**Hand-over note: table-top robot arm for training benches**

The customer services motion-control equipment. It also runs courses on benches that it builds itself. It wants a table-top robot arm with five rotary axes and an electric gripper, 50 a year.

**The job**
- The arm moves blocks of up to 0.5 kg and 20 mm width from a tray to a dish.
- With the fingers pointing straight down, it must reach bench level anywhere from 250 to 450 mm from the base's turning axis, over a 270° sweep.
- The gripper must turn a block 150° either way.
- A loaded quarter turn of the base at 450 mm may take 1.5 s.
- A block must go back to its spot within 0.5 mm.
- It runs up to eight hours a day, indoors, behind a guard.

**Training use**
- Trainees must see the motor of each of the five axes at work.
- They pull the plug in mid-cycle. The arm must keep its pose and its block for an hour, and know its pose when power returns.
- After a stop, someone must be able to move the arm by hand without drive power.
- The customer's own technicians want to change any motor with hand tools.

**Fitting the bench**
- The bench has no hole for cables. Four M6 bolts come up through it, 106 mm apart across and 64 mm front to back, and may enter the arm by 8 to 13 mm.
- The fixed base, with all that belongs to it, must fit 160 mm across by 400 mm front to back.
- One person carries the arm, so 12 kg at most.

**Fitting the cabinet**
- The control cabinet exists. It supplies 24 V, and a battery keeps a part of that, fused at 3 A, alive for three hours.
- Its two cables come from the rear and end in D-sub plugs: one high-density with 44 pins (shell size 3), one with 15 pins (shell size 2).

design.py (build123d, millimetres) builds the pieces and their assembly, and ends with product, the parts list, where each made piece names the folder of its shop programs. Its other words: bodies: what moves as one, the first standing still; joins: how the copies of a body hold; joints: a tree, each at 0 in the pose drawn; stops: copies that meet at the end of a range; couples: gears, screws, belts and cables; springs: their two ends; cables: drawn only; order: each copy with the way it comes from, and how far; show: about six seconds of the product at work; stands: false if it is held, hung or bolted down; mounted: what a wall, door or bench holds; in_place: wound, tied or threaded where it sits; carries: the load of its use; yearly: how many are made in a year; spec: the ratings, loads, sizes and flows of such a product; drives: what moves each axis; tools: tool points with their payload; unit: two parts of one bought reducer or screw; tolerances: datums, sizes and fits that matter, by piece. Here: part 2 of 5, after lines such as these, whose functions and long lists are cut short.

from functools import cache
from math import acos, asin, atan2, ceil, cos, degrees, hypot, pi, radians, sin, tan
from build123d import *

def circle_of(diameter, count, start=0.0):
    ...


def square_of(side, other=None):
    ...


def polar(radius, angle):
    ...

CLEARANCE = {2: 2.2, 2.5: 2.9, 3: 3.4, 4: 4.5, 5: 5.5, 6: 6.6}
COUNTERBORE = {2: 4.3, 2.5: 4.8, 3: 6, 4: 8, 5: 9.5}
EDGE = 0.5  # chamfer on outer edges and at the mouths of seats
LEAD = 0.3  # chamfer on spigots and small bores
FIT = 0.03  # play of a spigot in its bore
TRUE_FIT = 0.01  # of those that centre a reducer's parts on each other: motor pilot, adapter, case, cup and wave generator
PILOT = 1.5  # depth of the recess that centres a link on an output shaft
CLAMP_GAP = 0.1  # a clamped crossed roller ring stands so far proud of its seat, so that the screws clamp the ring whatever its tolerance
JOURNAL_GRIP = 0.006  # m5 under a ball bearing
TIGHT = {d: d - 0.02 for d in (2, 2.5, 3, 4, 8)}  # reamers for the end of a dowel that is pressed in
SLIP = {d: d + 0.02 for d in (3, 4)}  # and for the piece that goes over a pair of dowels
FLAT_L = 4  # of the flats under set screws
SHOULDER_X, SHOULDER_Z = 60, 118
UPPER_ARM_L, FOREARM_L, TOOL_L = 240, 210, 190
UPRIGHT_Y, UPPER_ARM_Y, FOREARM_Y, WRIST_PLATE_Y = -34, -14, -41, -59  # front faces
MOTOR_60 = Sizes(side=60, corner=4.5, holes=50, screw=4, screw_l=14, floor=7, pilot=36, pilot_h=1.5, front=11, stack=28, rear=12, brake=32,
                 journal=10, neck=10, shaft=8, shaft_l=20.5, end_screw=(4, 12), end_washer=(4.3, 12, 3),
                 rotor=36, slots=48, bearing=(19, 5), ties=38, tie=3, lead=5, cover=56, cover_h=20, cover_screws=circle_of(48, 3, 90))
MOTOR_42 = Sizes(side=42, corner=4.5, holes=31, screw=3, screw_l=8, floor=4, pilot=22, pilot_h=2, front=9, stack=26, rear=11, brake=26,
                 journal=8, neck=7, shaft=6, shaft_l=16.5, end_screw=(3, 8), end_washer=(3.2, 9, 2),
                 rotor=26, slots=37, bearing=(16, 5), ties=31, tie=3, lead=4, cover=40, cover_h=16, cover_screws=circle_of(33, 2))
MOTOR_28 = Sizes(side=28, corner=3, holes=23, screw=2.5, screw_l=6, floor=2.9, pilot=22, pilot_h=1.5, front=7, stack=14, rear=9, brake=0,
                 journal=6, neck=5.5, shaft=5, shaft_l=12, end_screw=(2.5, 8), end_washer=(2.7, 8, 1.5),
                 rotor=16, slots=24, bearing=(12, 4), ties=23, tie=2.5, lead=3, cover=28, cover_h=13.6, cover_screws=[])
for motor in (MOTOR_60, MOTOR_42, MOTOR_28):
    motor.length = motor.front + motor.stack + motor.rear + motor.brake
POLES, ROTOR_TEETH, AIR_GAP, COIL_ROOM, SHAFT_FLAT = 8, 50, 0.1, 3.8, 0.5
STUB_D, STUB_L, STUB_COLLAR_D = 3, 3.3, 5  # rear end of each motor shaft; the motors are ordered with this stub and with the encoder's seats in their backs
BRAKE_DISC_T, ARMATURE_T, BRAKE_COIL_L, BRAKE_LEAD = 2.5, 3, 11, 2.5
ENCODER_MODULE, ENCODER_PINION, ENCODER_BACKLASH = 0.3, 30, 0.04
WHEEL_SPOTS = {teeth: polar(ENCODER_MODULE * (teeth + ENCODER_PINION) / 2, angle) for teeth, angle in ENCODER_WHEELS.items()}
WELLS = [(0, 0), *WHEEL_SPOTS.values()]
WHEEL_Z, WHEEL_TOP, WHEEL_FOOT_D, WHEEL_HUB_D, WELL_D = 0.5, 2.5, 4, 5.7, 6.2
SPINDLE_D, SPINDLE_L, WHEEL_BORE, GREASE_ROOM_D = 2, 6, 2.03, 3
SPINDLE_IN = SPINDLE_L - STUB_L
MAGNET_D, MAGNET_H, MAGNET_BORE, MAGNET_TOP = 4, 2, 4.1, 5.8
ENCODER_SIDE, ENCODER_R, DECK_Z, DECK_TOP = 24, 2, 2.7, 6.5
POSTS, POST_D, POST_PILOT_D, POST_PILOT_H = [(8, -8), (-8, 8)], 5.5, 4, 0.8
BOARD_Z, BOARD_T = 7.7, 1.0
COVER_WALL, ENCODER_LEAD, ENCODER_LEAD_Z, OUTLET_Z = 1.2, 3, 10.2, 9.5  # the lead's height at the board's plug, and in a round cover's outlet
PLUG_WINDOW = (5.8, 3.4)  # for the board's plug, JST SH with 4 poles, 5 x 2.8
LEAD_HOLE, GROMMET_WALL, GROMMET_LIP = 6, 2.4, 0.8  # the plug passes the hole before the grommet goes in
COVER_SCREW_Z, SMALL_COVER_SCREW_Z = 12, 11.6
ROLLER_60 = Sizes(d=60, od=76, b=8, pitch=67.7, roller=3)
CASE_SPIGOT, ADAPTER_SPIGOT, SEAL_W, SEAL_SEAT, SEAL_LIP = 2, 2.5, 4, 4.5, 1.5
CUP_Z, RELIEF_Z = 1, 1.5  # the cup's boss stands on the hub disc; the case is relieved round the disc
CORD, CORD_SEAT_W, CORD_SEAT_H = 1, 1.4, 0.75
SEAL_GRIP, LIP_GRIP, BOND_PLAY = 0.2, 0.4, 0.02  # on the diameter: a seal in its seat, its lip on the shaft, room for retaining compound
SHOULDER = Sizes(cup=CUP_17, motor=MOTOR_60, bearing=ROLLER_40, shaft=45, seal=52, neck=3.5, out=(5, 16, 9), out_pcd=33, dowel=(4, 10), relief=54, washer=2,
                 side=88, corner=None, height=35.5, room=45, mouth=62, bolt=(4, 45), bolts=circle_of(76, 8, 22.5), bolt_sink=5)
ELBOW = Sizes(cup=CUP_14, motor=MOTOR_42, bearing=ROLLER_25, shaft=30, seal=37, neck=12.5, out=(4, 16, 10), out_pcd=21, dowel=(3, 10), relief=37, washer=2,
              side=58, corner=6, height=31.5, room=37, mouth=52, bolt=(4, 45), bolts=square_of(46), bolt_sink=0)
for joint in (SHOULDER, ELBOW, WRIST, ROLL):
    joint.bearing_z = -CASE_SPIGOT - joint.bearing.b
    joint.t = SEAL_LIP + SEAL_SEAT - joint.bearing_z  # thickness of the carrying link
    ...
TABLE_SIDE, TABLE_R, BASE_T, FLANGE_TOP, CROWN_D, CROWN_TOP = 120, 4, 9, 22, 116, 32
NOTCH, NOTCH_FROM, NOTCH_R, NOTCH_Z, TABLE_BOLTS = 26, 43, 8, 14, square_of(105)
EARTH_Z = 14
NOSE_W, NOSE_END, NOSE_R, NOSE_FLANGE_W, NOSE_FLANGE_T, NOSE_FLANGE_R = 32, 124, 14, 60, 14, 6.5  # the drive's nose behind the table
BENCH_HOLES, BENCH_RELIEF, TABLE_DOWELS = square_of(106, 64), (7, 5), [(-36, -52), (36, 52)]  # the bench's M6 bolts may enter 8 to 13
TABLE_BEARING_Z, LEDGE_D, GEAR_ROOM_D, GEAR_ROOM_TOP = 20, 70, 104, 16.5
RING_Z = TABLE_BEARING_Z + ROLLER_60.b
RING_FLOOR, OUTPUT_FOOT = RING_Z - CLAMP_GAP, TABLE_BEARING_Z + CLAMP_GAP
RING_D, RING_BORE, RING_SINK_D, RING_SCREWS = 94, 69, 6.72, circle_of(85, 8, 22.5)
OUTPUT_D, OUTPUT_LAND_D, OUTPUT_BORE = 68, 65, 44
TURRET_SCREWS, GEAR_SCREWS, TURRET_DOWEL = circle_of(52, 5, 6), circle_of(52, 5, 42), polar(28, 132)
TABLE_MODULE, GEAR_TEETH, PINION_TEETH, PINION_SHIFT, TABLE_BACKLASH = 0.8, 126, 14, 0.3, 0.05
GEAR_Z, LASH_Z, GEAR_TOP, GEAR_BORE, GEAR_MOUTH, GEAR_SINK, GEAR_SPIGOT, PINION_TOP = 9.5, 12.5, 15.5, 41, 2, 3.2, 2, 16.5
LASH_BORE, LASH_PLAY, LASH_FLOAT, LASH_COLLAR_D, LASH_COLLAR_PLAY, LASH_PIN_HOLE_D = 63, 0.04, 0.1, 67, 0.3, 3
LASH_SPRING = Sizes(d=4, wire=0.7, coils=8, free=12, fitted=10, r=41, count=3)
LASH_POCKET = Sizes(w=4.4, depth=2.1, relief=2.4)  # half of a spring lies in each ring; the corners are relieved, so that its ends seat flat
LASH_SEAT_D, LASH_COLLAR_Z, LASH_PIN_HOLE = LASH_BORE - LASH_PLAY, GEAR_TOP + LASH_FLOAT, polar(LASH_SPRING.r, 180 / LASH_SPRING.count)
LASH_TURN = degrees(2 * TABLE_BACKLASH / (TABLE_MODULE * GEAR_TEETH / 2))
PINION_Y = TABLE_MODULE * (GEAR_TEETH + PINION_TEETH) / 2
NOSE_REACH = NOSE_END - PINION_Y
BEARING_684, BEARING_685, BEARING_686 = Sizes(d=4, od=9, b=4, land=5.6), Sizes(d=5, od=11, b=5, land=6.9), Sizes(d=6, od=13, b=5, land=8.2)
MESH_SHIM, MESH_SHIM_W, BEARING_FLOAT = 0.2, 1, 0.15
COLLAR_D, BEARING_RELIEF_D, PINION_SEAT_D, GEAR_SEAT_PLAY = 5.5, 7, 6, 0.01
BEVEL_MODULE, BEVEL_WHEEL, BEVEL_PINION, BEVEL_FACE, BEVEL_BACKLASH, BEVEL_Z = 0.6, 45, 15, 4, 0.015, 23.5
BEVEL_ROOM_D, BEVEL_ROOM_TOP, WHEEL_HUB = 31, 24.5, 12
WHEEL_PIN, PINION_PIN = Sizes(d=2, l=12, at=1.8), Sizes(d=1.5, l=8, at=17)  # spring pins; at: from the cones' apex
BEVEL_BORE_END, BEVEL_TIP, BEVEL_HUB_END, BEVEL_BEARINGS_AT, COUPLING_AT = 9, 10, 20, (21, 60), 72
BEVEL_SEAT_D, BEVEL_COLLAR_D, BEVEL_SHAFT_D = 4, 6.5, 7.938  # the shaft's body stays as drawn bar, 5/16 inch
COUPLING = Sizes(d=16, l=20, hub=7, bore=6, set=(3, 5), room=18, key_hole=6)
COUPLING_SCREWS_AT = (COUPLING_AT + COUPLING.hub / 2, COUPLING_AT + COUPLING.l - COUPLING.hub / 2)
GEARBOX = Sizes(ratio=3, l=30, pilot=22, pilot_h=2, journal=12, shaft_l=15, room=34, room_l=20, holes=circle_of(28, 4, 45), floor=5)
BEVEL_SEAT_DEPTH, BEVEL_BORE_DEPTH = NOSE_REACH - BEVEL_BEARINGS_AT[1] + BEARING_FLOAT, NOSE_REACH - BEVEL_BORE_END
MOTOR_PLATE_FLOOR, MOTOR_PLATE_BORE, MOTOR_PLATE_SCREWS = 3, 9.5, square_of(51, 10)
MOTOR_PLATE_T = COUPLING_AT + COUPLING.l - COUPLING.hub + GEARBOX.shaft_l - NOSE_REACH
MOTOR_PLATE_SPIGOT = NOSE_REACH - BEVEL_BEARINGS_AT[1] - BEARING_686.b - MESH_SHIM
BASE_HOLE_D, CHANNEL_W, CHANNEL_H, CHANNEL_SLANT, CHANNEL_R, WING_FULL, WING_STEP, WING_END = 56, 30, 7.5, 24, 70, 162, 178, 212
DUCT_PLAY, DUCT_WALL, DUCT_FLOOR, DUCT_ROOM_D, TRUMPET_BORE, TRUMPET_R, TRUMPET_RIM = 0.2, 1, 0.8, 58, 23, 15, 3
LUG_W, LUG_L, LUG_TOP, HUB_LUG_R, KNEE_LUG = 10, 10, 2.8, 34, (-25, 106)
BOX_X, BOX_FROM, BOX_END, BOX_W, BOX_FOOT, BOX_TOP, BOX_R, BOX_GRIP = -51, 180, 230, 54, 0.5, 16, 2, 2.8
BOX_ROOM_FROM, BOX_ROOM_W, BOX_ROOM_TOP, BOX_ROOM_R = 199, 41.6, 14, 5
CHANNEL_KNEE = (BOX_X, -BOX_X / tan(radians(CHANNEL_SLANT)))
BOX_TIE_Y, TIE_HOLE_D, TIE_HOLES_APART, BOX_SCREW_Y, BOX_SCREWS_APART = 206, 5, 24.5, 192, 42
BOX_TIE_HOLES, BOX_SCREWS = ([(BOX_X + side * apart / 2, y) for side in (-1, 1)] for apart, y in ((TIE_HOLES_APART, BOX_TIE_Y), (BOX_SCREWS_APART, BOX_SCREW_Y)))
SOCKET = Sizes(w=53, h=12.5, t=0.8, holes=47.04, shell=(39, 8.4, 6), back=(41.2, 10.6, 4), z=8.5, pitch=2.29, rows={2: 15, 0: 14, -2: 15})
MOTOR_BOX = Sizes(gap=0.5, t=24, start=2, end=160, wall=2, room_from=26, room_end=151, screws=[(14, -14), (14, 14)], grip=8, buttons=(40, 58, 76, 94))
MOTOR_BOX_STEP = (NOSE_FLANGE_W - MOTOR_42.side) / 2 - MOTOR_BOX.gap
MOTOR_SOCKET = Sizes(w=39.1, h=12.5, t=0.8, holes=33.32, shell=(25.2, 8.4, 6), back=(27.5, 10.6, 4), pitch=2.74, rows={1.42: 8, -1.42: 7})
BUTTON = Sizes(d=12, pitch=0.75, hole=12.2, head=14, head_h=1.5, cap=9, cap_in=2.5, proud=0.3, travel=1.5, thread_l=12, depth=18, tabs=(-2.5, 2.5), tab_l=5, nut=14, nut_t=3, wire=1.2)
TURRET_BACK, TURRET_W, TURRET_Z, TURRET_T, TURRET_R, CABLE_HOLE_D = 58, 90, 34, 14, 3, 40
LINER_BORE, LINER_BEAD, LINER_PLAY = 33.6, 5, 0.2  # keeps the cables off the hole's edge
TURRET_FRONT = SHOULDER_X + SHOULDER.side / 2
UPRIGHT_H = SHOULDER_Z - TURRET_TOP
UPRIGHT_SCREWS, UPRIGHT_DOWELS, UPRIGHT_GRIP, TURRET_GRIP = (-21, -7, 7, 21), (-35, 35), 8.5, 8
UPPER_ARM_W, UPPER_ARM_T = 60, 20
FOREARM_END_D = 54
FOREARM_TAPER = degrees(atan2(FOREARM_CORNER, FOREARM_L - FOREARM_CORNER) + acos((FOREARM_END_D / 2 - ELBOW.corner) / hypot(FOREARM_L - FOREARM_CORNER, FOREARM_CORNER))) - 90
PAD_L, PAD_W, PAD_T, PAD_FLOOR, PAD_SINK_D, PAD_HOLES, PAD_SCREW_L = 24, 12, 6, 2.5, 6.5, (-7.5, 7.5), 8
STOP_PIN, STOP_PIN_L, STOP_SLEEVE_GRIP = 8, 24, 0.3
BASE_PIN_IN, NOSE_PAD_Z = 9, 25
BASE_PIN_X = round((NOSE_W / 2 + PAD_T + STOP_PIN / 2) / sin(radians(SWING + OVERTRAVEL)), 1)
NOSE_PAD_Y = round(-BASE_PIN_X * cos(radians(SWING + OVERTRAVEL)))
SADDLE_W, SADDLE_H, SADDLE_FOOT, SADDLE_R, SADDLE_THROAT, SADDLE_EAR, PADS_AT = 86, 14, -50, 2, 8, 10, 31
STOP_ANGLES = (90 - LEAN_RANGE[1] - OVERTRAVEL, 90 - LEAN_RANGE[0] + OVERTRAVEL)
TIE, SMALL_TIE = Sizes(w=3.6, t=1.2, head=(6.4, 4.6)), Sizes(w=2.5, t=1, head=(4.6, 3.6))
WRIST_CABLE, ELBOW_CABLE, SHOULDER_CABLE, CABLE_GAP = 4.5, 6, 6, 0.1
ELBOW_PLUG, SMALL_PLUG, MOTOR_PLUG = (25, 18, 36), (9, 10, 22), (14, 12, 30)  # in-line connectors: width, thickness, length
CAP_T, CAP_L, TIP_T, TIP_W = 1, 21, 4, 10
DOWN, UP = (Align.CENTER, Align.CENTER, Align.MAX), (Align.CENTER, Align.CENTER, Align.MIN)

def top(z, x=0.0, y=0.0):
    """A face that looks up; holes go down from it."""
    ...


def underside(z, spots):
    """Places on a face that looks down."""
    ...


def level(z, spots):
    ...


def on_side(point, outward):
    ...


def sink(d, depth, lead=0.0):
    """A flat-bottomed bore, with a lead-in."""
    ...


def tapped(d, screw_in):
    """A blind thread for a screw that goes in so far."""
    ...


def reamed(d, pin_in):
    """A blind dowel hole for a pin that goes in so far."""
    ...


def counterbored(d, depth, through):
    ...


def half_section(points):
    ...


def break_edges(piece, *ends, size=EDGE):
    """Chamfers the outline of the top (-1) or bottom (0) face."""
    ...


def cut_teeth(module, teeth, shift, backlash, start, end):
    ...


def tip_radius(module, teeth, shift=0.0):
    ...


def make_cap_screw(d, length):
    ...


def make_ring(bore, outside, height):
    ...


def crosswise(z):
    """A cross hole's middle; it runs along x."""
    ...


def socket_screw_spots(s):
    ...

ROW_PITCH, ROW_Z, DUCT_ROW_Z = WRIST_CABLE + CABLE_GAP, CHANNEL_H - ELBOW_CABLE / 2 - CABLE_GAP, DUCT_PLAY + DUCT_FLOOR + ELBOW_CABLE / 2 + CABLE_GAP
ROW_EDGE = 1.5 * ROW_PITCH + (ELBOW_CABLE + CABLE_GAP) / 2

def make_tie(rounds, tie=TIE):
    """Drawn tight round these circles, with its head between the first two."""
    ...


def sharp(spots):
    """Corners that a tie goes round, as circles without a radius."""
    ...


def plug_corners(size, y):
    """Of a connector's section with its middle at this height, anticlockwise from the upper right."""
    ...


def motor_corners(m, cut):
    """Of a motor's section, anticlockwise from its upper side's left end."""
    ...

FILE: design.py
def make_shoulder_tie():
    round_motor = motor_corners(MOTOR_60, MOTOR_60.side / 2 - MOTOR_60.holes / 2 + MOTOR_60.corner)
    return make_tie([*round_motor[1:4], *plug_corners(MOTOR_PLUG, -(MOTOR_60.side + MOTOR_PLUG[1]) / 2)[2:], *round_motor[4:], round_motor[0]])


def make_box_tie():
    """Draws the row of cables up against the channel's roof."""
    web = TIE_HOLES_APART / 2 - (TIE_HOLE_D ** 2 - TIE.w ** 2) ** 0.5 / 2
    return make_tie([*sharp([(web, BASE_T), (-web, BASE_T)]), *[(side * ROW_EDGE, ROW_Z, ELBOW_CABLE / 2) for side in (-1, 1)]])


@cache
def make_grommet(lead):
    bore, groove, lip, inside = lead / 2, LEAD_HOLE / 2, LEAD_HOLE / 2 + GROMMET_LIP, -GROMMET_WALL - GROMMET_LIP
    with BuildPart() as grommet:
        revolve(half_section([(bore, GROMMET_LIP, 0.3), (lip, GROMMET_LIP, 0.4), (lip, 0), (groove, 0), (groove, -GROMMET_WALL), (lip, -GROMMET_WALL), (lip, inside, 0.4),
                              (bore, inside, 0.3)]), Axis.Z)
    return grommet.part


@cache
def make_stop_pad():
    with BuildPart() as pad:
        Box(PAD_L, PAD_W, PAD_T, align=UP)
        with Locations(*[(x, 0, PAD_T) for x in PAD_HOLES]):
            sink(CLEARANCE[3], PAD_T)
            sink(PAD_SINK_D, PAD_T - PAD_FLOOR)
    return pad.part


def pad_holes(pads, z=0.0):
    return [pad * Pos(x, 0, z) for pad in pads for x in PAD_HOLES]


def make_finger_cap():
    with BuildPart() as cap:
        with Locations((0, 0, -CAP_L)):
            Box(TIP_T + 2 * CAP_T, TIP_W + 2 * CAP_T, CAP_L, align=UP)
        fillet(cap.edges().filter_by(Axis.Z) + cap.faces().sort_by(Axis.Z)[0].edges(), 0.8)
        Box(TIP_T, TIP_W, CAP_L - CAP_T, align=DOWN, mode=Mode.SUBTRACT)
    return cap.part


# ================================================================ stepper motors: the flange on z = 0, the shaft toward -z, leads at +y
def motor_section(m, z):
    with BuildSketch(Plane.XY.offset(z)) as section:
        Rectangle(m.side, m.side)
        if m is MOTOR_60:  # corners notched for the mounting screws
            with Locations(*square_of(m.holes + 2 * m.corner)):
                RectangleRounded(4 * m.corner, 4 * m.corner, m.corner, mode=Mode.SUBTRACT)
        else:
            chamfer(section.vertices(), m.corner)
        with Locations(*square_of(m.ties)):
            Circle(m.tie / 2, mode=Mode.SUBTRACT)
    return section.sketch


def coil_room(m):
    add(Pos(0, 0, -COIL_ROOM) * make_ring(m.bearing[0] + 2.5, m.slots, COIL_ROOM), mode=Mode.SUBTRACT)


def back_holes(m):
    """Counterbores of the long screws, and the encoder's seats and threads."""
    with Locations(*level(m.length, square_of(m.ties))):
        sink(1.9 * m.tie, m.tie)
    with Locations(*level(m.length, POSTS)):
        sink(POST_PILOT_D, POST_PILOT_H)
    with Locations(*level(m.length, POSTS + m.cover_screws)):
        sink(2, 5)
    with Locations(*level(m.length, WHEEL_SPOTS.values())):
        sink(TIGHT[SPINDLE_D], SPINDLE_IN)


@cache
def make_motor_front_cap(m):
    with BuildPart() as cap:
        extrude(motor_section(m, 0), m.front)
        if m is MOTOR_60:
            with BuildSketch():
                RectangleRounded(m.side, m.side, m.corner)
                with Locations(*square_of(m.holes)):
                    Circle(CLEARANCE[m.screw] / 2, mode=Mode.SUBTRACT)
            extrude(amount=m.floor)
        Cylinder((m.pilot - TRUE_FIT) / 2, m.pilot_h, align=DOWN)
        Hole(m.journal / 2 + 0.5)
        with Locations(top(m.front)):
            sink(*m.bearing)
            coil_room(m)
    return cap.part


def pole_sizes(m):
    """Width of a pole, and the radii between which its coil lies."""
    return 0.17 * m.rotor, 0.565 * m.rotor, 0.478 * m.slots


@cache
def make_motor_stator(m):
    pole, inner, _ = pole_sizes(m)
    with BuildPart() as stator:
        with BuildSketch() as slots:
            Circle(m.slots / 2)
            Circle(inner - 0.1, mode=Mode.SUBTRACT)
            with PolarLocations(m.slots / 4, POLES):
                Rectangle(m.slots / 2 + 1, pole, mode=Mode.SUBTRACT)
            with PolarLocations(m.rotor / 2, POLES, 180 / POLES):
                Rectangle(0.2 * m.rotor, 0.07 * m.rotor)
            Circle(m.rotor / 2 + AIR_GAP)
            with PolarLocations(m.rotor / 2, 6 * POLES, 180 / POLES):  # fine teeth on the pole shoes
                Rectangle(0.05 * m.rotor, 0.03 * m.rotor)
        extrude(motor_section(m, m.front), m.stack, clean=False)
        extrude(slots.sketch, m.length, mode=Mode.SUBTRACT)
    return stator.part


def round_poles(m, start, end):
    """A band round each pole, from so far off it to so far."""
    pole, inner, outer = pole_sizes(m)
    with BuildPart() as bands:
        with BuildSketch(Plane.YZ.offset(inner)):
            with Locations((0, m.front + m.stack / 2)):
                for gap, mode in ((end, Mode.ADD), (start, Mode.SUBTRACT)):
                    if gap:
                        RectangleRounded(pole + 2 * gap, m.stack + 2 * gap, gap, mode=mode)
                    else:
                        Rectangle(pole, m.stack, mode=mode)
        extrude(amount=outer - inner)
    with BuildPart() as all_poles:
        with PolarLocations(0, POLES):
            add(bands.part)
    return all_poles.part


@cache
def make_motor_insulator(m):
    return round_poles(m, 0, 0.3)


@cache
def make_motor_coils(m):
    return round_poles(m, 0.3, 0.1 * m.rotor)


@cache
def make_motor_rotor(m, nose):
    """Two toothed cups, half a tooth apart, with the magnet between them, on a shaft whose seat has two flats."""
    r, seat, start, end, middle = m.journal / 2, nose.shaft / 2, m.front, m.front + m.stack, m.front + m.stack / 2
    collar = [(m.shaft / 2, m.length - 1), (STUB_COLLAR_D / 2, m.length - 1)] * (m.shaft > STUB_COLLAR_D) + [(STUB_COLLAR_D / 2, m.length + WHEEL_Z), (STUB_D / 2, m.length + WHEEL_Z)]
    with BuildPart() as rotor:
        revolve(half_section([(0, -nose.shaft_l), (seat, -nose.shaft_l, LEAD), (seat, -nose.neck), (r, -nose.neck), (r, start + 0.03), (r + 1, start + 0.03), (r + 1, start + 0.7),
                              (0.42 * m.rotor, start + 0.7), (0.42 * m.rotor, end - 0.7), (r + 1, end - 0.7), (r + 1, end - 0.03), (r, end - 0.03), (r, end + m.bearing[1]),
                              (m.shaft / 2, end + m.bearing[1]), *collar, (STUB_D / 2, m.length + STUB_L, 0.2), (0, m.length + STUB_L)]), Axis.Z)
        for z, turn in ((start + 0.7, 0), (middle + 0.7, 180 / ROTOR_TEETH)):
            with BuildSketch(Plane.XY.offset(z)):
                Circle(m.rotor / 2)
                with PolarLocations(m.rotor / 2, ROTOR_TEETH, turn):
                    Rectangle(0.05 * m.rotor, 0.035 * m.rotor, mode=Mode.SUBTRACT)
            extrude(amount=m.stack / 2 - 1.4)
        with Locations((nose.shaft - SHAFT_FLAT, 0, -nose.neck), (0, SHAFT_FLAT - nose.shaft, -nose.neck)):
            Box(nose.shaft, nose.shaft, nose.shaft_l, align=DOWN, mode=Mode.SUBTRACT)
        if nose.end_screw:
            with Locations(*underside(-nose.shaft_l, [(0, 0)])):
                sink(*nose.end_screw)
    return rotor.part


@cache
def make_motor_bearing(m):
    r, (outside, width) = m.journal / 2 + 0.02, m.bearing
    with BuildPart() as bearing:
        revolve(half_section([(r, 0), (r + 1, 0), (r + 1, 0.3), (outside / 2 - 1, 0.3), (outside / 2 - 1, 0), (outside / 2, 0, 0.2), (outside / 2, width, 0.2),
                              (outside / 2 - 1, width), (outside / 2 - 1, width - 0.3), (r + 1, width - 0.3), (r + 1, width), (r, width)]), Axis.Z)
    return bearing.part


def make_motor_wave_washer(m):
    return make_ring(m.bearing[0] - 2.5, m.bearing[0] - 0.1, 0.5)


@cache
def make_motor_rear_cap(m):
    z = m.front + m.stack
    with BuildPart() as cap:
        extrude(motor_section(m, z), m.rear)
        with Locations(*underside(z, [(0, 0)])):
            sink(m.shaft + 1, m.rear)
            sink(m.bearing[0], m.bearing[1] + 0.5)
            coil_room(m)
        with Locations((0, m.side / 2, z)):  # the leads' notch
            Box(m.lead + 1, m.side - m.slots + 2, m.lead + 0.5, align=UP, mode=Mode.SUBTRACT)
        if not m.brake:
            back_holes(m)
    return cap.part


@cache
def make_motor_long_screws(m):
    with BuildPart() as screws:
        with Locations(*level(m.length - m.tie, square_of(m.ties))):
            add(make_cap_screw(m.tie, m.length - m.tie - m.front + m.tie - 0.1))
    return screws.part


def brake_z(m):
    """Where the brake's armature and its coil begin."""
    armature = m.length - m.brake + BRAKE_DISC_T + 0.2
    return armature, armature + ARMATURE_T


@cache
def make_brake_body(m):
    start, (_, coil_z) = m.length - m.brake, brake_z(m)
    with BuildPart() as body:
        extrude(motor_section(m, start), m.brake)
        with Locations(*underside(start, [(0, 0)])):
            sink(m.shaft + 1, m.brake)
            sink(m.slots, coil_z - start)
        add(Pos(0, 0, coil_z) * make_brake_coil(m), mode=Mode.SUBTRACT)
        with Locations(*underside(coil_z, circle_of(0.4 * m.slots, 4))):
            sink(4, 8)
        with Locations(on_side((0, m.side / 2, coil_z + BRAKE_COIL_L / 2), (0, 1, 0))):
            sink(BRAKE_LEAD + 0.5, m.side / 2 - 0.4 * m.slots)
        back_holes(m)
    return body.part


def make_brake_coil(m):
    return make_ring(0.6 * m.slots, 0.88 * m.slots, BRAKE_COIL_L)


@cache
def make_brake_armature(m):
    """Drawn released, with its four springs."""
    with BuildPart() as armature:
        add(make_ring(m.shaft + 3, m.slots - 0.4, ARMATURE_T))
        with Locations(*level(ARMATURE_T, circle_of(0.4 * m.slots, 4))):
            add(make_ring(2.6, 3.8, 8))
    return armature.part


def make_brake_disc(m):
    return make_ring(m.shaft, m.slots - 3, BRAKE_DISC_T)


# ================================================================ absolute encoder
def encoder_gear_profile(teeth):
    tip, hub, seat = tip_radius(ENCODER_MODULE, teeth), WHEEL_HUB_D / 2, MAGNET_TOP - MAGNET_H
    if teeth == ENCODER_PINION:  # pressed on the motor's stub, down to its collar
        below = [(STUB_D / 2 - 0.01, seat), (STUB_D / 2 - 0.01, WHEEL_Z, 0.2)]
    else:  # runs on its spindle, and stands on the motor's back
        below = [(GREASE_ROOM_D / 2, seat), (GREASE_ROOM_D / 2, STUB_L), (WHEEL_BORE / 2, STUB_L), (WHEEL_BORE / 2, 0, 0.2), (WHEEL_FOOT_D / 2, 0), (WHEEL_FOOT_D / 2, WHEEL_Z)]
    return [*below, (tip, WHEEL_Z), (tip, WHEEL_TOP), (hub, WHEEL_TOP), (hub, MAGNET_TOP, LEAD), (MAGNET_BORE / 2, MAGNET_TOP), (MAGNET_BORE / 2, seat)]


@cache
def make_encoder_gear(teeth):
    with BuildPart() as gear:
        revolve(half_section(encoder_gear_profile(teeth)), Axis.Z)
        cut_teeth(ENCODER_MODULE, teeth, 0, ENCODER_BACKLASH, WHEEL_Z, WHEEL_TOP)
    return gear.part


@cache
def make_encoder_frame():
    with BuildPart() as frame:
        with BuildSketch(Plane.XY.offset(DECK_Z)):
            RectangleRounded(ENCODER_SIDE, ENCODER_SIDE, ENCODER_R)
        extrude(amount=DECK_TOP - DECK_Z)
        with Locations(*POSTS):
            Cylinder(POST_D / 2, BOARD_Z, align=UP)
            Cylinder(POST_PILOT_D / 2 - FIT / 2, POST_PILOT_H - 0.1, align=DOWN)
            Hole(CLEARANCE[2] / 2)
        with Locations(*underside(DECK_Z, WELLS)):
            sink(WELL_D, DECK_TOP - DECK_Z, LEAD)
    return frame.part


@cache
def make_encoder_board():
    with BuildPart() as board:
        with BuildSketch():
            RectangleRounded(ENCODER_SIDE, ENCODER_SIDE, ENCODER_R)
            with Locations(*POSTS):
                Circle(CLEARANCE[2] / 2, mode=Mode.SUBTRACT)
        extrude(amount=BOARD_T)
    return board.part


@cache
def make_round_cover(m):
    r, lug = m.cover / 2, outlet_place(m).position.Y
    with BuildPart() as cover:
        Cylinder(r, m.cover_h, align=UP)
        fillet(cover.faces().sort_by(Axis.Z)[-1].edges(), 1.5)
        with BuildSketch():  # cable outlet
            with Locations((0, lug - 6)):
                RectangleRounded(2 * outlet_x(m) + 13, 12, 2.5)
        extrude(amount=m.cover_h - 1.5)
        Cylinder(r - COVER_WALL - 0.3, m.cover_h - 2, align=UP, mode=Mode.SUBTRACT)
        with Locations(*m.cover_screws):
            Cylinder(3.2, m.cover_h - 1.5, align=UP)
        with Locations(*level(m.cover_h, m.cover_screws)):
            sink(CLEARANCE[2] + 0.2, m.cover_h)
            sink(COUNTERBORE[2] + 0.2, m.cover_h - COVER_SCREW_Z)
        with Locations(top(m.cover_h)):  # recess for the label
            sink(2 * hypot(*m.cover_screws[0]) - 6, 0.4)
        with Locations(outlet_place(m)):
            sink(LEAD_HOLE, GROMMET_WALL)
            with Locations(top(-GROMMET_WALL)):
                sink(LEAD_HOLE + 2 * GROMMET_LIP + 0.6, 10)
    return cover.part


def outlet_x(m):
    """The encoder's lead passes beside a cover screw that stands in its way."""
    return 7.5 * (m is MOTOR_60)


def outlet_place(m):
    return on_side((outlet_x(m), m.cover / 2 + 3, OUTLET_Z), (0, 1, 0))


@cache
def make_small_cover():
    m = MOTOR_28
    with BuildPart() as cover:
        with BuildSketch():
            RectangleRounded(m.cover, m.cover, m.corner + 1)
        extrude(amount=m.cover_h)
        fillet(cover.faces().sort_by(Axis.Z)[-1].edges(), 1)
        with BuildSketch():
            RectangleRounded(m.cover - 2 * COVER_WALL, m.cover - 2 * COVER_WALL, m.corner + 1 - COVER_WALL)
        extrude(amount=m.cover_h - COVER_WALL, mode=Mode.SUBTRACT)
        with Locations(*level(BOARD_Z + BOARD_T, POSTS)):
            Cone(POST_D / 2, POST_D / 2 + 1, m.cover_h - BOARD_Z - BOARD_T - 0.5, align=UP)
        with Locations(*level(m.cover_h, POSTS)):
            sink(CLEARANCE[2] + 0.2, m.cover_h)
            sink(COUNTERBORE[2] + 0.2, m.cover_h - SMALL_COVER_SCREW_Z)
        with Locations(top(m.cover_h)):  # recess for the label
            Box(10, 20, 0.3, align=DOWN, mode=Mode.SUBTRACT)
        with Locations((0, m.cover / 2, ENCODER_LEAD_Z)):
            Box(PLUG_WINDOW[0], 4 * COVER_WALL, PLUG_WINDOW[1], mode=Mode.SUBTRACT)
    return cover.part


# ================================================================ strain wave joints
def joint_outline(j, z):
    with BuildSketch(Plane.XY.offset(z)) as outline:
        if j.corner:
            RectangleRounded(j.side, j.side, j.corner)
        else:
            Circle(j.side / 2)
    return outline.sketch


def case_profile(j):
    """A square case is this section inside its square outline."""
    spigot, outside, mouth, cord = (j.bearing.od - TRUE_FIT) / 2, j.side / 2 * (1.5 if j.corner else 1), j.mouth / 2, j.mouth / 2 + CORD_SEAT_W
    relief = [(j.room / 2, RELIEF_Z), (j.relief / 2, RELIEF_Z)] * (j.relief > j.room)
    return [(j.relief / 2, -CASE_SPIGOT), (spigot, -CASE_SPIGOT, LEAD), (spigot, CLAMP_GAP), (outside, CLAMP_GAP, EDGE), (outside, j.height, EDGE), (cord, j.height),
            (cord, j.height - CORD_SEAT_H), (mouth, j.height - CORD_SEAT_H), (mouth, j.spline_z + j.cup.w), (j.cup.od / 2, j.spline_z + j.cup.w, LEAD), (j.cup.od / 2, j.spline_z), (j.room / 2, j.spline_z), *relief]


def make_case(j):
    with BuildPart() as case:
        revolve(half_section(case_profile(j)), Axis.Z)
        if j.corner:
            extrude(joint_outline(j, -CASE_SPIGOT), j.height + CASE_SPIGOT, mode=Mode.INTERSECT)
            chamfer([edge for z in (CLAMP_GAP, j.height) for edge in flat_at(case, z).outer_wire().edges()], EDGE)
        with Locations(*level(j.height, j.bolts)):
            sink(CLEARANCE[j.bolt[0]], j.height)
        with Locations(*level(j.spline_z, j.spline_holes)):
            tapped(j.cup.screw[0], j.cup.screw[1] - j.cup.w)
    return case.part


def flat_at(piece, z):
    return piece.faces().filter_by(Plane.XY).filter_by_position(Axis.Z, z - 0.01, z + 0.01).sort_by(SortBy.AREA)[-1]


def adapter_profile(j):
    bore, spigot, outside = j.motor.pilot / 2, (j.mouth - TRUE_FIT) / 2, j.side / 2 * (1.5 if j.corner else 1)
    return [(bore, -ADAPTER_SPIGOT), (spigot, -ADAPTER_SPIGOT, LEAD), (spigot, 0), (outside, 0, EDGE), (outside, j.flange, EDGE), (bore, j.flange, LEAD)]


def make_adapter(j):
    m = j.motor
    with BuildPart() as adapter:
        revolve(half_section(adapter_profile(j)), Axis.Z)
        if j.corner:
            extrude(joint_outline(j, -ADAPTER_SPIGOT), j.flange + ADAPTER_SPIGOT, mode=Mode.INTERSECT)
            chamfer([edge for z in (0, j.flange) for edge in flat_at(adapter, z).outer_wire().edges()], EDGE)
            with Locations(*underside(-ADAPTER_SPIGOT, square_of(m.holes))):
                counterbored(m.screw, ADAPTER_SPIGOT + j.flange - m.floor, ADAPTER_SPIGOT + j.flange)
        else:
            with Locations(*level(j.flange, square_of(m.holes))):
                sink(m.screw, j.flange)
        with Locations(*level(j.flange, j.bolts)):
            sink(CLEARANCE[j.bolt[0]], j.flange)
            if j.bolt_sink:
                sink(COUNTERBORE[j.bolt[0]], j.bolt_sink)
    return adapter.part


def output_shaft_profile(j):
    pin, journal, pin_top = (j.cup.bore - TRUE_FIT) / 2, (j.bearing.d - BOND_PLAY) / 2, j.washer_z + j.washer - LEAD
    return [(0, j.out_z), (j.shaft / 2 - FIT / 2, j.out_z, LEAD), (j.shaft / 2 - FIT / 2, j.bearing_z, EDGE), (journal, j.bearing_z), (journal, j.journal_z, EDGE),
            (pin, j.journal_z), (pin, pin_top, LEAD), (0, pin_top)]


def make_output_shaft(j):
    with BuildPart() as shaft:
        revolve(half_section(output_shaft_profile(j)), Axis.Z)
        with Locations(*level(j.journal_z, j.cup_holes)):
            tapped(j.cup.cup_screw[0], j.cup_screw_in)
        with Locations(*underside(j.out_z, j.out_holes)):
            tapped(j.out[0], j.out[1] - j.out[2])
        with Locations(*underside(j.out_z, [j.dowel_spot])):
            reamed(TIGHT[j.dowel[0]], j.dowel[1] / 2)
    return shaft.part


def hub_disc_profile(j):
    bore, boss, rim = j.cup.bore / 2, j.cup.boss / 2 + 0.25, j.bearing.d / 2 + 2.5
    return [(bore, -CASE_SPIGOT, LEAD), (rim, -CASE_SPIGOT), (rim, 0, LEAD), (boss, 0), (boss, j.disc_top), (bore, j.disc_top)]


def make_hub_disc(j):
    with BuildPart() as disc:
        revolve(half_section(hub_disc_profile(j)), Axis.Z)
        with Locations(*j.cup_holes):
            Hole(CLEARANCE[j.cup.cup_screw[0]] / 2)
    return disc.part


def cup_washer_profile(j):
    bore, rim = j.cup.bore / 2, j.cup.boss / 2 + 0.25
    return [(bore, 0, LEAD), (rim, 0, LEAD), (rim, j.washer), (bore, j.washer)]


def make_cup_washer(j):
    with BuildPart() as washer:
        revolve(half_section(cup_washer_profile(j)), Axis.Z)
        with Locations(*j.cup_holes):
            Hole(CLEARANCE[j.cup.cup_screw[0]] / 2)
    return washer.part


def bearing_seat(j):
    """In the link that carries a joint: seats of bearing and seal, and the threads of the case's screws."""
    sink(j.shaft + 1, j.t)
    sink(j.bearing.od, -j.bearing_z, EDGE)
    with Locations(top(j.bearing_z)):
        sink(j.seal, SEAL_SEAT, LEAD)
    with Locations(*j.bolts):
        tapped(j.bolt[0], j.bolt_in)


def output_seat(j, thickness):
    """In the link that a joint turns: recess, dowel hole and counterbored screw holes."""
    sink(j.shaft, PILOT, LEAD)
    with Locations(top(-PILOT, *j.dowel_spot)):
        reamed(j.dowel[0], j.dowel[1] / 2)
    with Locations(*underside(-thickness, j.out_holes)):
        counterbored(j.out[0], thickness - PILOT - j.out[2], thickness)


# ================================================================ rotary table
def table_outline(z, crown=False):
    with BuildSketch(Plane.XY.offset(z)) as outline:
        if crown:
            Circle(CROWN_D / 2)
        else:
            RectangleRounded(TABLE_SIDE, TABLE_SIDE, TABLE_R)
        Rectangle(NOSE_W, NOSE_END, align=(Align.CENTER, Align.MIN))
        with Locations((0, NOSE_END - NOSE_FLANGE_T / 2)):
            Rectangle(NOSE_FLANGE_W, NOSE_FLANGE_T)
        flanks = lambda: ShapeList(v for v in outline.vertices() if abs(abs(v.X) - NOSE_W / 2) < 0.01).group_by(Axis.Y)
        fillet(flanks()[0], NOSE_R)
        fillet(flanks()[-1], NOSE_FLANGE_R)
    return outline.sketch


def base_outline():
    """The table's square, and a wing that passes the motor plate and carries the connector box."""
    half, nose, end, near, far = TABLE_SIDE / 2, NOSE_FLANGE_W / 2, NOSE_END - 1, BOX_X + BOX_W / 2, BOX_X - BOX_W / 2
    with BuildSketch() as outline:
        Polygon((-half, -half), (half, -half), (half, half), (nose, half), (nose, end), (-nose - 1, end), (-nose - 1, WING_STEP), (near, WING_STEP), (near, WING_END), (far, WING_END),
                (far, WING_FULL), (-half, half), align=None)
        fillet([v for v in outline.vertices() if v.Y < WING_END - 1 and abs(v.X + nose + 1) > 0.01], TABLE_R)
    return outline.sketch


def channel_outline(width):
    with BuildSketch() as channel:
        with BuildLine():
            FilletPolyline((0, 0), CHANNEL_KNEE, (BOX_X, WING_END), radius=CHANNEL_R)
            offset(amount=width / 2)
        make_face()
    return channel.sketch


LUGS = [*[Rot(0, 0, 90 + CHANNEL_SLANT + turn) * Pos(HUB_LUG_R, 0) for turn in (120, 240)], Pos(*KNEE_LUG) * Rot(0, 0, CHANNEL_SLANT)]
DUCT_SCREWS = [(lug.position.X, lug.position.Y) for lug in LUGS]


def lug_outlines(width):
    with BuildSketch() as lugs:
        with Locations(*[lug * Pos(-LUG_L / 2, 0) for lug in LUGS]):
            SlotCenterToCenter(LUG_L, width)
    return lugs.sketch


def make_base_plate():
    b = BEARING_684
    with BuildPart() as plate:
        extrude(base_outline(), BASE_T)
        extrude(channel_outline(CHANNEL_W), CHANNEL_H, dir=(0, 0, 1), mode=Mode.SUBTRACT)
        extrude(lug_outlines(LUG_W + 2 * DUCT_PLAY), LUG_TOP, mode=Mode.SUBTRACT)
        Cylinder(DUCT_ROOM_D / 2, CHANNEL_H, align=UP, mode=Mode.SUBTRACT)
        with Locations(*underside(CHANNEL_H, [(0, 0)])):
            sink(BASE_HOLE_D, BASE_T - CHANNEL_H, EDGE)
        with Locations(top(BASE_T)):
            for spots, d in ((BENCH_HOLES, 6), (TABLE_BOLTS, 5), (BOX_SCREWS, 4), (DUCT_SCREWS, 3), (BOX_TIE_HOLES, TIE_HOLE_D)):
                with Locations(*spots):
                    sink(d, BASE_T)
            with Locations(*TABLE_DOWELS):
                reamed(TIGHT[4], 5)
            with Locations((0, PINION_Y)):
                sink(b.od, b.b + MESH_SHIM, LEAD)
                sink(BEARING_RELIEF_D, b.b + 0.5)
    return plate.part


def duct_outline(inset):
    """So far inside the channel and the hole; it ends before the box's tie."""
    with BuildSketch() as outline:
        add(channel_outline(CHANNEL_W - 2 * inset))
        Circle(BASE_HOLE_D / 2 - inset)
        with Locations((BOX_X, BOX_ROOM_FROM)):
            Rectangle(BOX_W, BOX_W, align=(Align.CENTER, Align.MIN), mode=Mode.SUBTRACT)
    return outline.sketch


def make_cable_duct():
    """A tray in the base plate's channel, and a trumpet that stands up into the ring gear."""
    lip, outside, bore, rim = CHANNEL_H - DUCT_PLAY, BASE_HOLE_D / 2 - DUCT_PLAY, TRUMPET_BORE / 2, TRUMPET_BORE / 2 + TRUMPET_RIM
    mouth, shoulder = lip + TRUMPET_R, GEAR_BORE / 2 + GEAR_MOUTH - EDGE
    with BuildPart() as duct:
        extrude(Pos(0, 0, DUCT_PLAY) * duct_outline(DUCT_PLAY), lip - DUCT_PLAY, dir=(0, 0, 1))
        extrude(Pos(0, 0, DUCT_PLAY) * lug_outlines(LUG_W), LUG_TOP - DUCT_PLAY)
        extrude(Pos(0, 0, DUCT_PLAY + DUCT_FLOOR) * duct_outline(DUCT_PLAY + DUCT_WALL), lip, dir=(0, 0, 1), mode=Mode.SUBTRACT)
        with BuildSketch(Plane.XZ):
            with BuildLine():
                Polyline((bore + TRUMPET_R, lip), (outside, lip), (outside, BASE_T), (shoulder, BASE_T), (rim, BASE_T + shoulder - rim), (rim, mouth))
                ThreePointArc((rim, mouth), (bore + TRUMPET_RIM / 2, mouth + TRUMPET_RIM / 2), (bore, mouth))
                CenterArc((bore + TRUMPET_R, mouth), TRUMPET_R, 180, 90)
            make_face()
        revolve(axis=Axis.Z)
        with Locations(*underside(DUCT_PLAY, DUCT_SCREWS)):
            CounterSinkHole(CLEARANCE[3] / 2, RING_SINK_D / 2, LUG_TOP, 90)
    return duct.part


def box_hollow(start, end, width):
    with BuildSketch() as hollow:
        with Locations((BOX_X, (start + end) / 2)):
            RectangleRounded(width, end - start, BOX_ROOM_R)
    return hollow.sketch


def box_step():
    """Where it lies on the wing."""
    return box_hollow(BOX_FROM - BOX_ROOM_R, WING_END, BOX_W + 2 * BOX_ROOM_R + 2)


def box_room():
    """Open behind, where the socket's flange closes it."""
    return box_hollow(BOX_ROOM_FROM, BOX_END + BOX_ROOM_R + 1, BOX_ROOM_W)


SOCKET_PLACE = Location(Plane((BOX_X, BOX_END, SOCKET.z), (1, 0, 0), (0, 1, 0)))
SOCKET_SCREW_PLACES = [SOCKET_PLACE * Pos(*spot) for spot in socket_screw_spots(SOCKET)]

def make_connector_box():
    with BuildPart() as box:
        with BuildSketch(Plane.XY.offset(BOX_FOOT)):
            with Locations((BOX_X, (BOX_FROM + BOX_END) / 2)):
                RectangleRounded(BOX_W, BOX_END - BOX_FROM, BOX_R)
        extrude(amount=BOX_TOP - BOX_FOOT)
        break_edges(box, -1)
        extrude(box_step(), BASE_T, mode=Mode.SUBTRACT)
        extrude(box_room(), BOX_ROOM_TOP, mode=Mode.SUBTRACT)
        with Locations(*level(BOX_TOP, BOX_SCREWS)):
            counterbored(4, BOX_TOP - BASE_T - BOX_GRIP, BOX_TOP - BASE_T)
        with Locations(*SOCKET_SCREW_PLACES):
            tapped(3, 6 - SOCKET.t)
    return box.part


EARTH_PLACES = [on_side((0, -TABLE_SIDE / 2, EARTH_Z), (0, -1, 0)), on_side((TABLE_SIDE / 2, 0, EARTH_Z), (1, 0, 0))]
EARTH_WALL = (TABLE_SIDE - GEAR_ROOM_D) / 2
NOSE_PADS = [Location(Plane((side * NOSE_W / 2, NOSE_PAD_Y, NOSE_PAD_Z), (0, 1, 0), (side, 0, 0))) for side in (1, -1)]


def table_notches():
    with BuildSketch(Plane.XY.offset(NOTCH_Z)) as notches:
        with Locations(*square_of(2 * NOTCH_FROM + NOTCH)):
            RectangleRounded(NOTCH, NOTCH, NOTCH_R)
    return notches.sketch


def make_table_case():
    with BuildPart() as case:
        extrude(table_outline(BASE_T), FLANGE_TOP - BASE_T)
        extrude(table_outline(FLANGE_TOP, crown=True), CROWN_TOP - FLANGE_TOP)
        break_edges(case, -1)
        extrude(table_notches(), CROWN_TOP, mode=Mode.SUBTRACT)
        with Locations(*level(NOTCH_Z, TABLE_BOLTS)):
            sink(CLEARANCE[5], NOTCH_Z)
        with Locations(top(CROWN_TOP)):
            sink(RING_D, CROWN_TOP - RING_FLOOR, EDGE)
            sink(LEDGE_D, CROWN_TOP)
        with Locations(top(RING_FLOOR)):
            sink(ROLLER_60.od, RING_FLOOR - TABLE_BEARING_Z, EDGE)
            with Locations(*RING_SCREWS):
                tapped(3, 6)
        with Locations(*underside(BASE_T, [(0, 0)])):
            sink(GEAR_ROOM_D, GEAR_ROOM_TOP - BASE_T)
        with Locations(*underside(BASE_T, [(0, PINION_Y)])):
            sink(BEVEL_ROOM_D, BEVEL_ROOM_TOP - BASE_T)
        with Locations(*underside(BEVEL_ROOM_TOP, [(0, PINION_Y)])):
            sink(BEARING_684.od, BEARING_684.b + BEARING_FLOAT, LEAD)
            sink(BEARING_RELIEF_D, BEARING_684.b + 0.5)
        with Locations(*underside(BASE_T, TABLE_DOWELS)):
            reamed(SLIP[4], 5)
        with Locations(*underside(BASE_T, BENCH_HOLES)):
            sink(*BENCH_RELIEF)
        with Locations(on_side((0, NOSE_END, BEVEL_Z), (0, 1, 0))):
            sink(BEARING_686.od, BEVEL_SEAT_DEPTH, LEAD)
            sink(BEARING_685.od - 0.2, BEVEL_BORE_DEPTH + 0.5)
            with Locations(top(-BEVEL_SEAT_DEPTH)):
                sink(BEARING_685.od, BEVEL_BORE_DEPTH - BEVEL_SEAT_DEPTH, LEAD)
        with Locations(*[on_side((x, NOSE_END, BEVEL_Z + z), (0, 1, 0)) for x, z in MOTOR_PLATE_SCREWS]):
            tapped(4, 8)
        with Locations(*EARTH_PLACES):
            sink(4, EARTH_WALL + 1)
        with Locations(*pad_holes(NOSE_PADS)):
            tapped(3, PAD_SCREW_L - PAD_FLOOR)
    return case.part


def bearing_ring_profile():
    outside, height = RING_D / 2 - 0.05, CROWN_TOP - RING_Z
    return [(RING_BORE / 2, 0), (outside, 0, EDGE), (outside, height, LEAD), (RING_BORE / 2, height, EDGE)]


def make_bearing_ring():
    with BuildPart() as ring:
        revolve(half_section(bearing_ring_profile()), Axis.Z)
        with Locations(*level(CROWN_TOP - RING_Z, RING_SCREWS)):
            CounterSinkHole(CLEARANCE[3] / 2, RING_SINK_D / 2, counter_sink_angle=90)
    return ring.part


def output_table_profile():
    bore, face, outside = OUTPUT_BORE / 2, TURRET_Z + PILOT, OUTPUT_D / 2 - FIT / 2
    return [(bore, OUTPUT_FOOT, LEAD), (ROLLER_60.d / 2, OUTPUT_FOOT, EDGE), (ROLLER_60.d / 2, RING_Z), (OUTPUT_LAND_D / 2, RING_Z), (OUTPUT_LAND_D / 2, RING_Z + 0.5),
            (outside, RING_Z + 0.5, EDGE), (outside, face, LEAD), (bore, face, EDGE)]


def make_output_table():
    with BuildPart() as table:
        revolve(half_section(output_table_profile()), Axis.Z)
        with Locations(*level(TURRET_Z + PILOT, TURRET_SCREWS)):
            tapped(4, 16 - TURRET_GRIP)
        with Locations(top(TURRET_Z + PILOT, *TURRET_DOWEL)):
            reamed(TIGHT[3], 4)
        with Locations(*underside(OUTPUT_FOOT, GEAR_SCREWS)):
            tapped(3, 5)
    return table.part


GEAR_TIP = tip_radius(TABLE_MODULE, GEAR_TEETH, -PINION_SHIFT)


LASH_SPRINGS = [Rot(0, 0, k * 360 / LASH_SPRING.count) * Pos(LASH_SPRING.r, 0) for k in range(LASH_SPRING.count)]
# each pocket is as long as the free spring; the ring gear's bears on one end of it, the lash ring's on the other
GEAR_POCKETS, LASH_POCKETS = ([Rot(0, 0, turn) * place * Pos(0, side * (LASH_SPRING.free - LASH_SPRING.fitted) / 2) for place in LASH_SPRINGS] for side, turn in ((1, 0), (-1, -LASH_TURN)))


def spring_pockets(places):
    with BuildSketch(Plane.XY.offset(LASH_Z)) as pockets:
        with Locations(*places):
            Rectangle(LASH_POCKET.w, LASH_SPRING.free)
            with GridLocations(1, LASH_SPRING.free - LASH_POCKET.relief, 1, 2):
                SlotCenterToCenter(LASH_POCKET.w, LASH_POCKET.relief)
    return pockets.sketch


def ring_gear_profile():
    bore, hub, pilot, spigot = GEAR_BORE / 2, LASH_SEAT_D / 2, (ROLLER_60.d - LASH_COLLAR_PLAY) / 2, (OUTPUT_BORE - TRUE_FIT) / 2
    return [(bore, GEAR_Z, GEAR_MOUTH), (GEAR_TIP, GEAR_Z), (GEAR_TIP, LASH_Z), (hub, LASH_Z), (hub, LASH_COLLAR_Z), (pilot, LASH_COLLAR_Z), (pilot, TABLE_BEARING_Z, LEAD), (spigot, TABLE_BEARING_Z),
            (spigot, TABLE_BEARING_Z + GEAR_SPIGOT, LEAD), (bore, TABLE_BEARING_Z + GEAR_SPIGOT, LEAD)]


def make_ring_gear():
    with BuildPart() as gear:
        revolve(half_section(ring_gear_profile()), Axis.Z)
        with Locations(*underside(GEAR_Z, GEAR_SCREWS)):
            counterbored(3, GEAR_SINK, TABLE_BEARING_Z - GEAR_Z)
        with Locations(top(LASH_Z, *LASH_PIN_HOLE)):
            sink(LASH_PIN_HOLE_D, LASH_Z - GEAR_Z)
        extrude(spring_pockets(GEAR_POCKETS), -LASH_POCKET.depth, mode=Mode.SUBTRACT)
        cut_teeth(TABLE_MODULE, GEAR_TEETH, -PINION_SHIFT, TABLE_BACKLASH, GEAR_Z, LASH_Z)
    return gear.part


def lash_ring_profile():
    return [(LASH_BORE / 2, LASH_Z, EDGE), (GEAR_TIP, LASH_Z), (GEAR_TIP, GEAR_TOP), (LASH_BORE / 2, GEAR_TOP)]


def make_lash_ring():
    with BuildPart() as ring:
        revolve(half_section(lash_ring_profile()), Axis.Z)
        with Locations(top(GEAR_TOP, *LASH_PIN_HOLE)):
            sink(LASH_PIN_HOLE_D, GEAR_TOP - LASH_Z)
        extrude(spring_pockets(LASH_POCKETS), LASH_POCKET.depth, mode=Mode.SUBTRACT)
        cut_teeth(TABLE_MODULE, GEAR_TEETH, -PINION_SHIFT, TABLE_BACKLASH, LASH_Z, GEAR_TOP)
    return ring.part


def make_lash_spring():
    return make_ring(LASH_SPRING.d - 2 * LASH_SPRING.wire, LASH_SPRING.d, LASH_SPRING.fitted)


def lash_collar_profile():
    bore, outside = ROLLER_60.d / 2, LASH_COLLAR_D / 2
    return [(bore, LASH_COLLAR_Z, LEAD), (outside, LASH_COLLAR_Z, LEAD), (outside, TABLE_BEARING_Z), (bore, TABLE_BEARING_Z)]


def make_lash_collar():
    """Stands on the hub's shoulder, over the lash ring, and clamps the table bearing's inner ring."""
    with BuildPart() as collar:
        revolve(half_section(lash_collar_profile()), Axis.Z)
    return collar.part


def pinion_shaft_profile():
    b, tip, seat = BEARING_684, tip_radius(TABLE_MODULE, PINION_TEETH, PINION_SHIFT), (PINION_SEAT_D - GEAR_SEAT_PLAY) / 2
    journal = (b.d + JOURNAL_GRIP) / 2
    return [(0, BASE_T - b.b), (journal, BASE_T - b.b, LEAD), (journal, BASE_T), (COLLAR_D / 2, BASE_T), (COLLAR_D / 2, GEAR_Z), (tip, GEAR_Z), (tip, PINION_TOP), (seat, PINION_TOP),
            (seat, BEVEL_ROOM_TOP - 0.5), (COLLAR_D / 2, BEVEL_ROOM_TOP), (journal, BEVEL_ROOM_TOP), (journal, BEVEL_ROOM_TOP + b.b, LEAD), (0, BEVEL_ROOM_TOP + b.b)]


def flat(shaft, z):
    with Locations((shaft - SHAFT_FLAT, 0, z)):
        Box(shaft, shaft, FLAT_L, mode=Mode.SUBTRACT)


def make_pinion_shaft():
    with BuildPart() as shaft:
        revolve(half_section(pinion_shaft_profile()), Axis.Z)
        with Locations(crosswise(BEVEL_Z - WHEEL_PIN.at)):
            Hole(WHEEL_PIN.d / 2)
        cut_teeth(TABLE_MODULE, PINION_TEETH, PINION_SHIFT, TABLE_BACKLASH, GEAR_Z, PINION_TOP)
    return shaft.part


def bevel_shaft_profile():
    front, rear, body, collar = BEVEL_BEARINGS_AT[0] + BEARING_685.b, BEVEL_BEARINGS_AT[1], BEVEL_SHAFT_D / 2, BEVEL_COLLAR_D / 2
    nose, journal = ((b.d + JOURNAL_GRIP) / 2 for b in (BEARING_685, BEARING_686))
    seat, tail, end = (BEVEL_SEAT_D - GEAR_SEAT_PLAY) / 2, (COUPLING.bore - 2 * GEAR_SEAT_PLAY) / 2, COUPLING_AT + COUPLING.hub - 0.5
    return [(0, BEVEL_TIP), (seat, BEVEL_TIP, LEAD), (seat, BEVEL_HUB_END), (nose, BEVEL_HUB_END, 0.2), (nose, front), (collar, front), (collar, front + 1), (body, front + 1), (body, rear),
            (journal, rear), (journal, rear + BEARING_686.b), (tail, rear + BEARING_686.b + 0.5), (tail, end, LEAD), (0, end)]


def make_bevel_shaft():
    with BuildPart() as shaft:
        revolve(half_section(bevel_shaft_profile()), Axis.Z)
        flat(COUPLING.bore, COUPLING_SCREWS_AT[0])
        with Locations(crosswise(PINION_PIN.at)):
            Hole(PINION_PIN.d / 2)
    return shaft.part


KEY_HOLE_PLACE = on_side((0, -MOTOR_42.side / 2, COUPLING_SCREWS_AT[0] - NOSE_REACH), (0, -1, 0))
MOTOR_BOX_HOLES = [on_side((NOSE_FLANGE_W / 2, across, along), (1, 0, 0)) for along, across in MOTOR_BOX.screws]


def make_motor_plate():
    """Houses the coupling; its spigot takes the bevel shaft's thrust."""
    g, t = GEARBOX, MOTOR_PLATE_T
    with BuildPart() as plate:
        with BuildSketch():
            RectangleRounded(NOSE_FLANGE_W, MOTOR_42.side, 3)
        extrude(amount=t)
        break_edges(plate, -1)
        Cylinder((BEARING_686.od - FIT) / 2, MOTOR_PLATE_SPIGOT, align=DOWN)
        break_edges(plate, 0, size=LEAD)
        Hole(MOTOR_PLATE_BORE / 2)
        with Locations(top(t)):
            sink(g.pilot, g.pilot_h + 0.5, LEAD)
            sink(COUPLING.room, t - MOTOR_PLATE_FLOOR)
            with Locations(*MOTOR_PLATE_SCREWS):
                sink(CLEARANCE[4], t)
        with Locations(*underside(0, g.holes)):
            counterbored(3, t - g.floor, t)
        with Locations(KEY_HOLE_PLACE):
            sink(COUPLING.key_hole, MOTOR_42.side / 2)
        with Locations(*MOTOR_BOX_HOLES):
            tapped(4, 16 - MOTOR_BOX.grip)
    return plate.part


MOTOR_SOCKET_PLACE = Location(Plane((MOTOR_BOX.end, 0, MOTOR_BOX.t / 2), (0, 1, 0), (1, 0, 0)))
MOTOR_SOCKET_SCREW_PLACES = [MOTOR_SOCKET_PLACE * Pos(*spot) for spot in socket_screw_spots(MOTOR_SOCKET)]
BUTTON_PLACES = [Location(Plane((x, MOTOR_42.side / 2, MOTOR_BOX.t / 2), (0, 0, 1), (0, 1, 0))) for x in MOTOR_BOX.buttons]


def motor_box_outline(start, end, width, radius):
    with BuildSketch() as outline:
        with Locations(((start + end) / 2, 0)):
            RectangleRounded(end - start, width, radius)
    return outline.sketch


def motor_box_step():
    """Where it lies on the motor plate's side."""
    return motor_box_outline(-BOX_ROOM_R, MOTOR_PLATE_T + MOTOR_BOX.gap, MOTOR_42.side + 2 * BOX_ROOM_R + 2, BOX_ROOM_R)


def motor_box_room():
    return motor_box_outline(MOTOR_BOX.room_from, MOTOR_BOX.room_end, MOTOR_42.side - 2 * MOTOR_BOX.wall, BOX_ROOM_R)


def motor_box_window():
    with BuildSketch(Plane(MOTOR_SOCKET_PLACE)) as window:
        RectangleRounded(MOTOR_SOCKET.back[0] + 0.4, MOTOR_SOCKET.back[1] + 0.4, 2.5)
    return window.sketch


def make_motor_box():
    """Its open side on z = 0."""
    b = MOTOR_BOX
    with BuildPart() as box:
        extrude(motor_box_outline(b.start, b.end, MOTOR_42.side, 1), b.t)
        break_edges(box, -1)
        extrude(motor_box_step(), MOTOR_BOX_STEP, mode=Mode.SUBTRACT)
        extrude(motor_box_room(), b.t - b.wall, mode=Mode.SUBTRACT)
        extrude(motor_box_window(), b.room_end - b.end, mode=Mode.SUBTRACT)
        with Locations(*level(b.t, b.screws)):
            counterbored(4, b.t - MOTOR_BOX_STEP - b.grip, b.t - MOTOR_BOX_STEP)
        with Locations(*MOTOR_SOCKET_SCREW_PLACES):
            tapped(3, 6 - MOTOR_SOCKET.t)
        with Locations(*BUTTON_PLACES):
            sink(BUTTON.hole, b.wall)
    return box.part


# ================================================================ links: the front face on z = 0, the joint's axis at the origin
def upright_spots(places):
    return [(SHOULDER_X + x, UPRIGHT_Y + SHOULDER.t / 2) for x in places]


def make_turret_plate():
    with BuildPart() as plate:
        with BuildSketch():
            with Locations(((TURRET_FRONT - TURRET_BACK) / 2, 0)):
                RectangleRounded(TURRET_FRONT + TURRET_BACK, TURRET_W, TURRET_R)
        extrude(amount=TURRET_T)
        break_edges(plate, 0, -1)
        with Locations(top(TURRET_T)):
            sink(CABLE_HOLE_D, TURRET_T, EDGE)
            with Locations(*TURRET_SCREWS):
                counterbored(4, TURRET_T - PILOT - TURRET_GRIP, TURRET_T)
            with Locations(*upright_spots(UPRIGHT_DOWELS)):
                reamed(TIGHT[4], 6)
        with Locations(*underside(0, [(0, 0)])):
            sink(OUTPUT_D, PILOT, LEAD)
        with Locations(*underside(PILOT, [TURRET_DOWEL])):
            reamed(3, 4)
        with Locations(*underside(0, upright_spots(UPRIGHT_SCREWS))):
            counterbored(5, TURRET_T - UPRIGHT_GRIP, TURRET_T)
        with Locations(*underside(0, [(BASE_PIN_X, 0)])):
            reamed(TIGHT[STOP_PIN], BASE_PIN_IN)
    return plate.part


def make_cable_liner():
    """Its bead's seat on z = 0."""
    bore, outside, foot = LINER_BORE / 2, (CABLE_HOLE_D - LINER_PLAY) / 2, PILOT - TURRET_T
    with BuildPart() as liner:
        with BuildSketch(Plane.XZ):
            with BuildLine():
                Polyline((bore + LINER_BEAD, 1), (bore + LINER_BEAD, 0), (outside, 0), (outside, foot + EDGE), (outside - EDGE, foot), (bore + 1, foot), (bore, foot + 1), (bore, 1))
                ThreePointArc((bore, 1), (bore + LINER_BEAD / 2, 1 + LINER_BEAD / 2), (bore + LINER_BEAD, 1))
            make_face()
        revolve(axis=Axis.Z)
    return liner.part


def foot_places(j, drop, places):
    return [on_side((x, -drop, -j.t / 2), (0, -1, 0)) for x in places]


def saddle_outline():
    """Its two upper edges lie a pad's thickness off the upper arm at its stops."""
    off, half = UPPER_ARM_W / 2 + PAD_T, SADDLE_W / 2
    ahead, behind = STOP_ANGLES[0] - 90, STOP_ANGLES[1] + 90  # from the axis square to each edge
    edge = lambda x, angle: (x, (off - x * cos(radians(angle))) / sin(radians(angle)))
    throat = polar(off / cos(radians((ahead + 360 - behind) / 2)), (ahead + 360 + behind) / 2)
    ear = [Vector(PADS_AT + PAD_L / 2 + SADDLE_R, out).rotate(Axis.Z, STOP_ANGLES[1]) for out in (off, off + SADDLE_EAR)]
    with BuildSketch(Plane.XY.offset(-SHOULDER.t)) as saddle:
        Polygon((SADDLE_EAR - half, SADDLE_FOOT), (half, SADDLE_FOOT), edge(half, ahead), throat, *ear, align=None)
        fillet(saddle.vertices().sort_by_distance(throat)[1:], SADDLE_R)
        fillet(saddle.vertices().sort_by_distance(throat)[0], SADDLE_THROAT)
    return saddle.sketch


SADDLE_PADS = [Rot(0, 0, angle) * Pos(PADS_AT, side * (UPPER_ARM_W / 2 + PAD_T), PAD_W / 2 - SHOULDER.t - SADDLE_H) * Rot(90 * side, 0, 0) for angle, side in zip(STOP_ANGLES, (-1, 1))]


def upright_outline(z):
    with BuildSketch(Plane.XY.offset(z)) as outline:
        Circle(SHOULDER.side / 2)
        Rectangle(SHOULDER.side, UPRIGHT_H, align=(Align.CENTER, Align.MAX))
    return outline.sketch


def make_upright():
    j = SHOULDER
    with BuildPart() as upright:
        extrude(upright_outline(0), -j.t)
        break_edges(upright, -1)
        extrude(saddle_outline(), SADDLE_H, dir=(0, 0, -1))
        bearing_seat(j)
        with Locations(*pad_holes(SADDLE_PADS)):
            tapped(3, PAD_SCREW_L - PAD_FLOOR)
        with Locations(*foot_places(j, UPRIGHT_H, UPRIGHT_SCREWS)):
            tapped(5, 20 - UPRIGHT_GRIP)
        with Locations(*foot_places(j, UPRIGHT_H, UPRIGHT_DOWELS)):
            reamed(SLIP[4], 6)
    return upright.part


def link_pocket(p):
    with BuildSketch() as pocket:
        with Locations(((p.start + p.end) / 2, 0)):
            RectangleRounded(p.end - p.start, p.w, p.r)
    return pocket.sketch


def upper_bracket_place(x):
    return Pos(x, UPPER_ARM_W / 2, -UPPER_ARM_T / 2) * Rot(-90, 0, 0)


def fore_bracket_place(x):
    return Pos(FOREARM_L, 0, -ELBOW.t / 2) * Rot(0, 0, -FOREARM_TAPER) * Pos(x - FOREARM_L, FOREARM_END_D / 2) * Rot(-90, 0, 0)
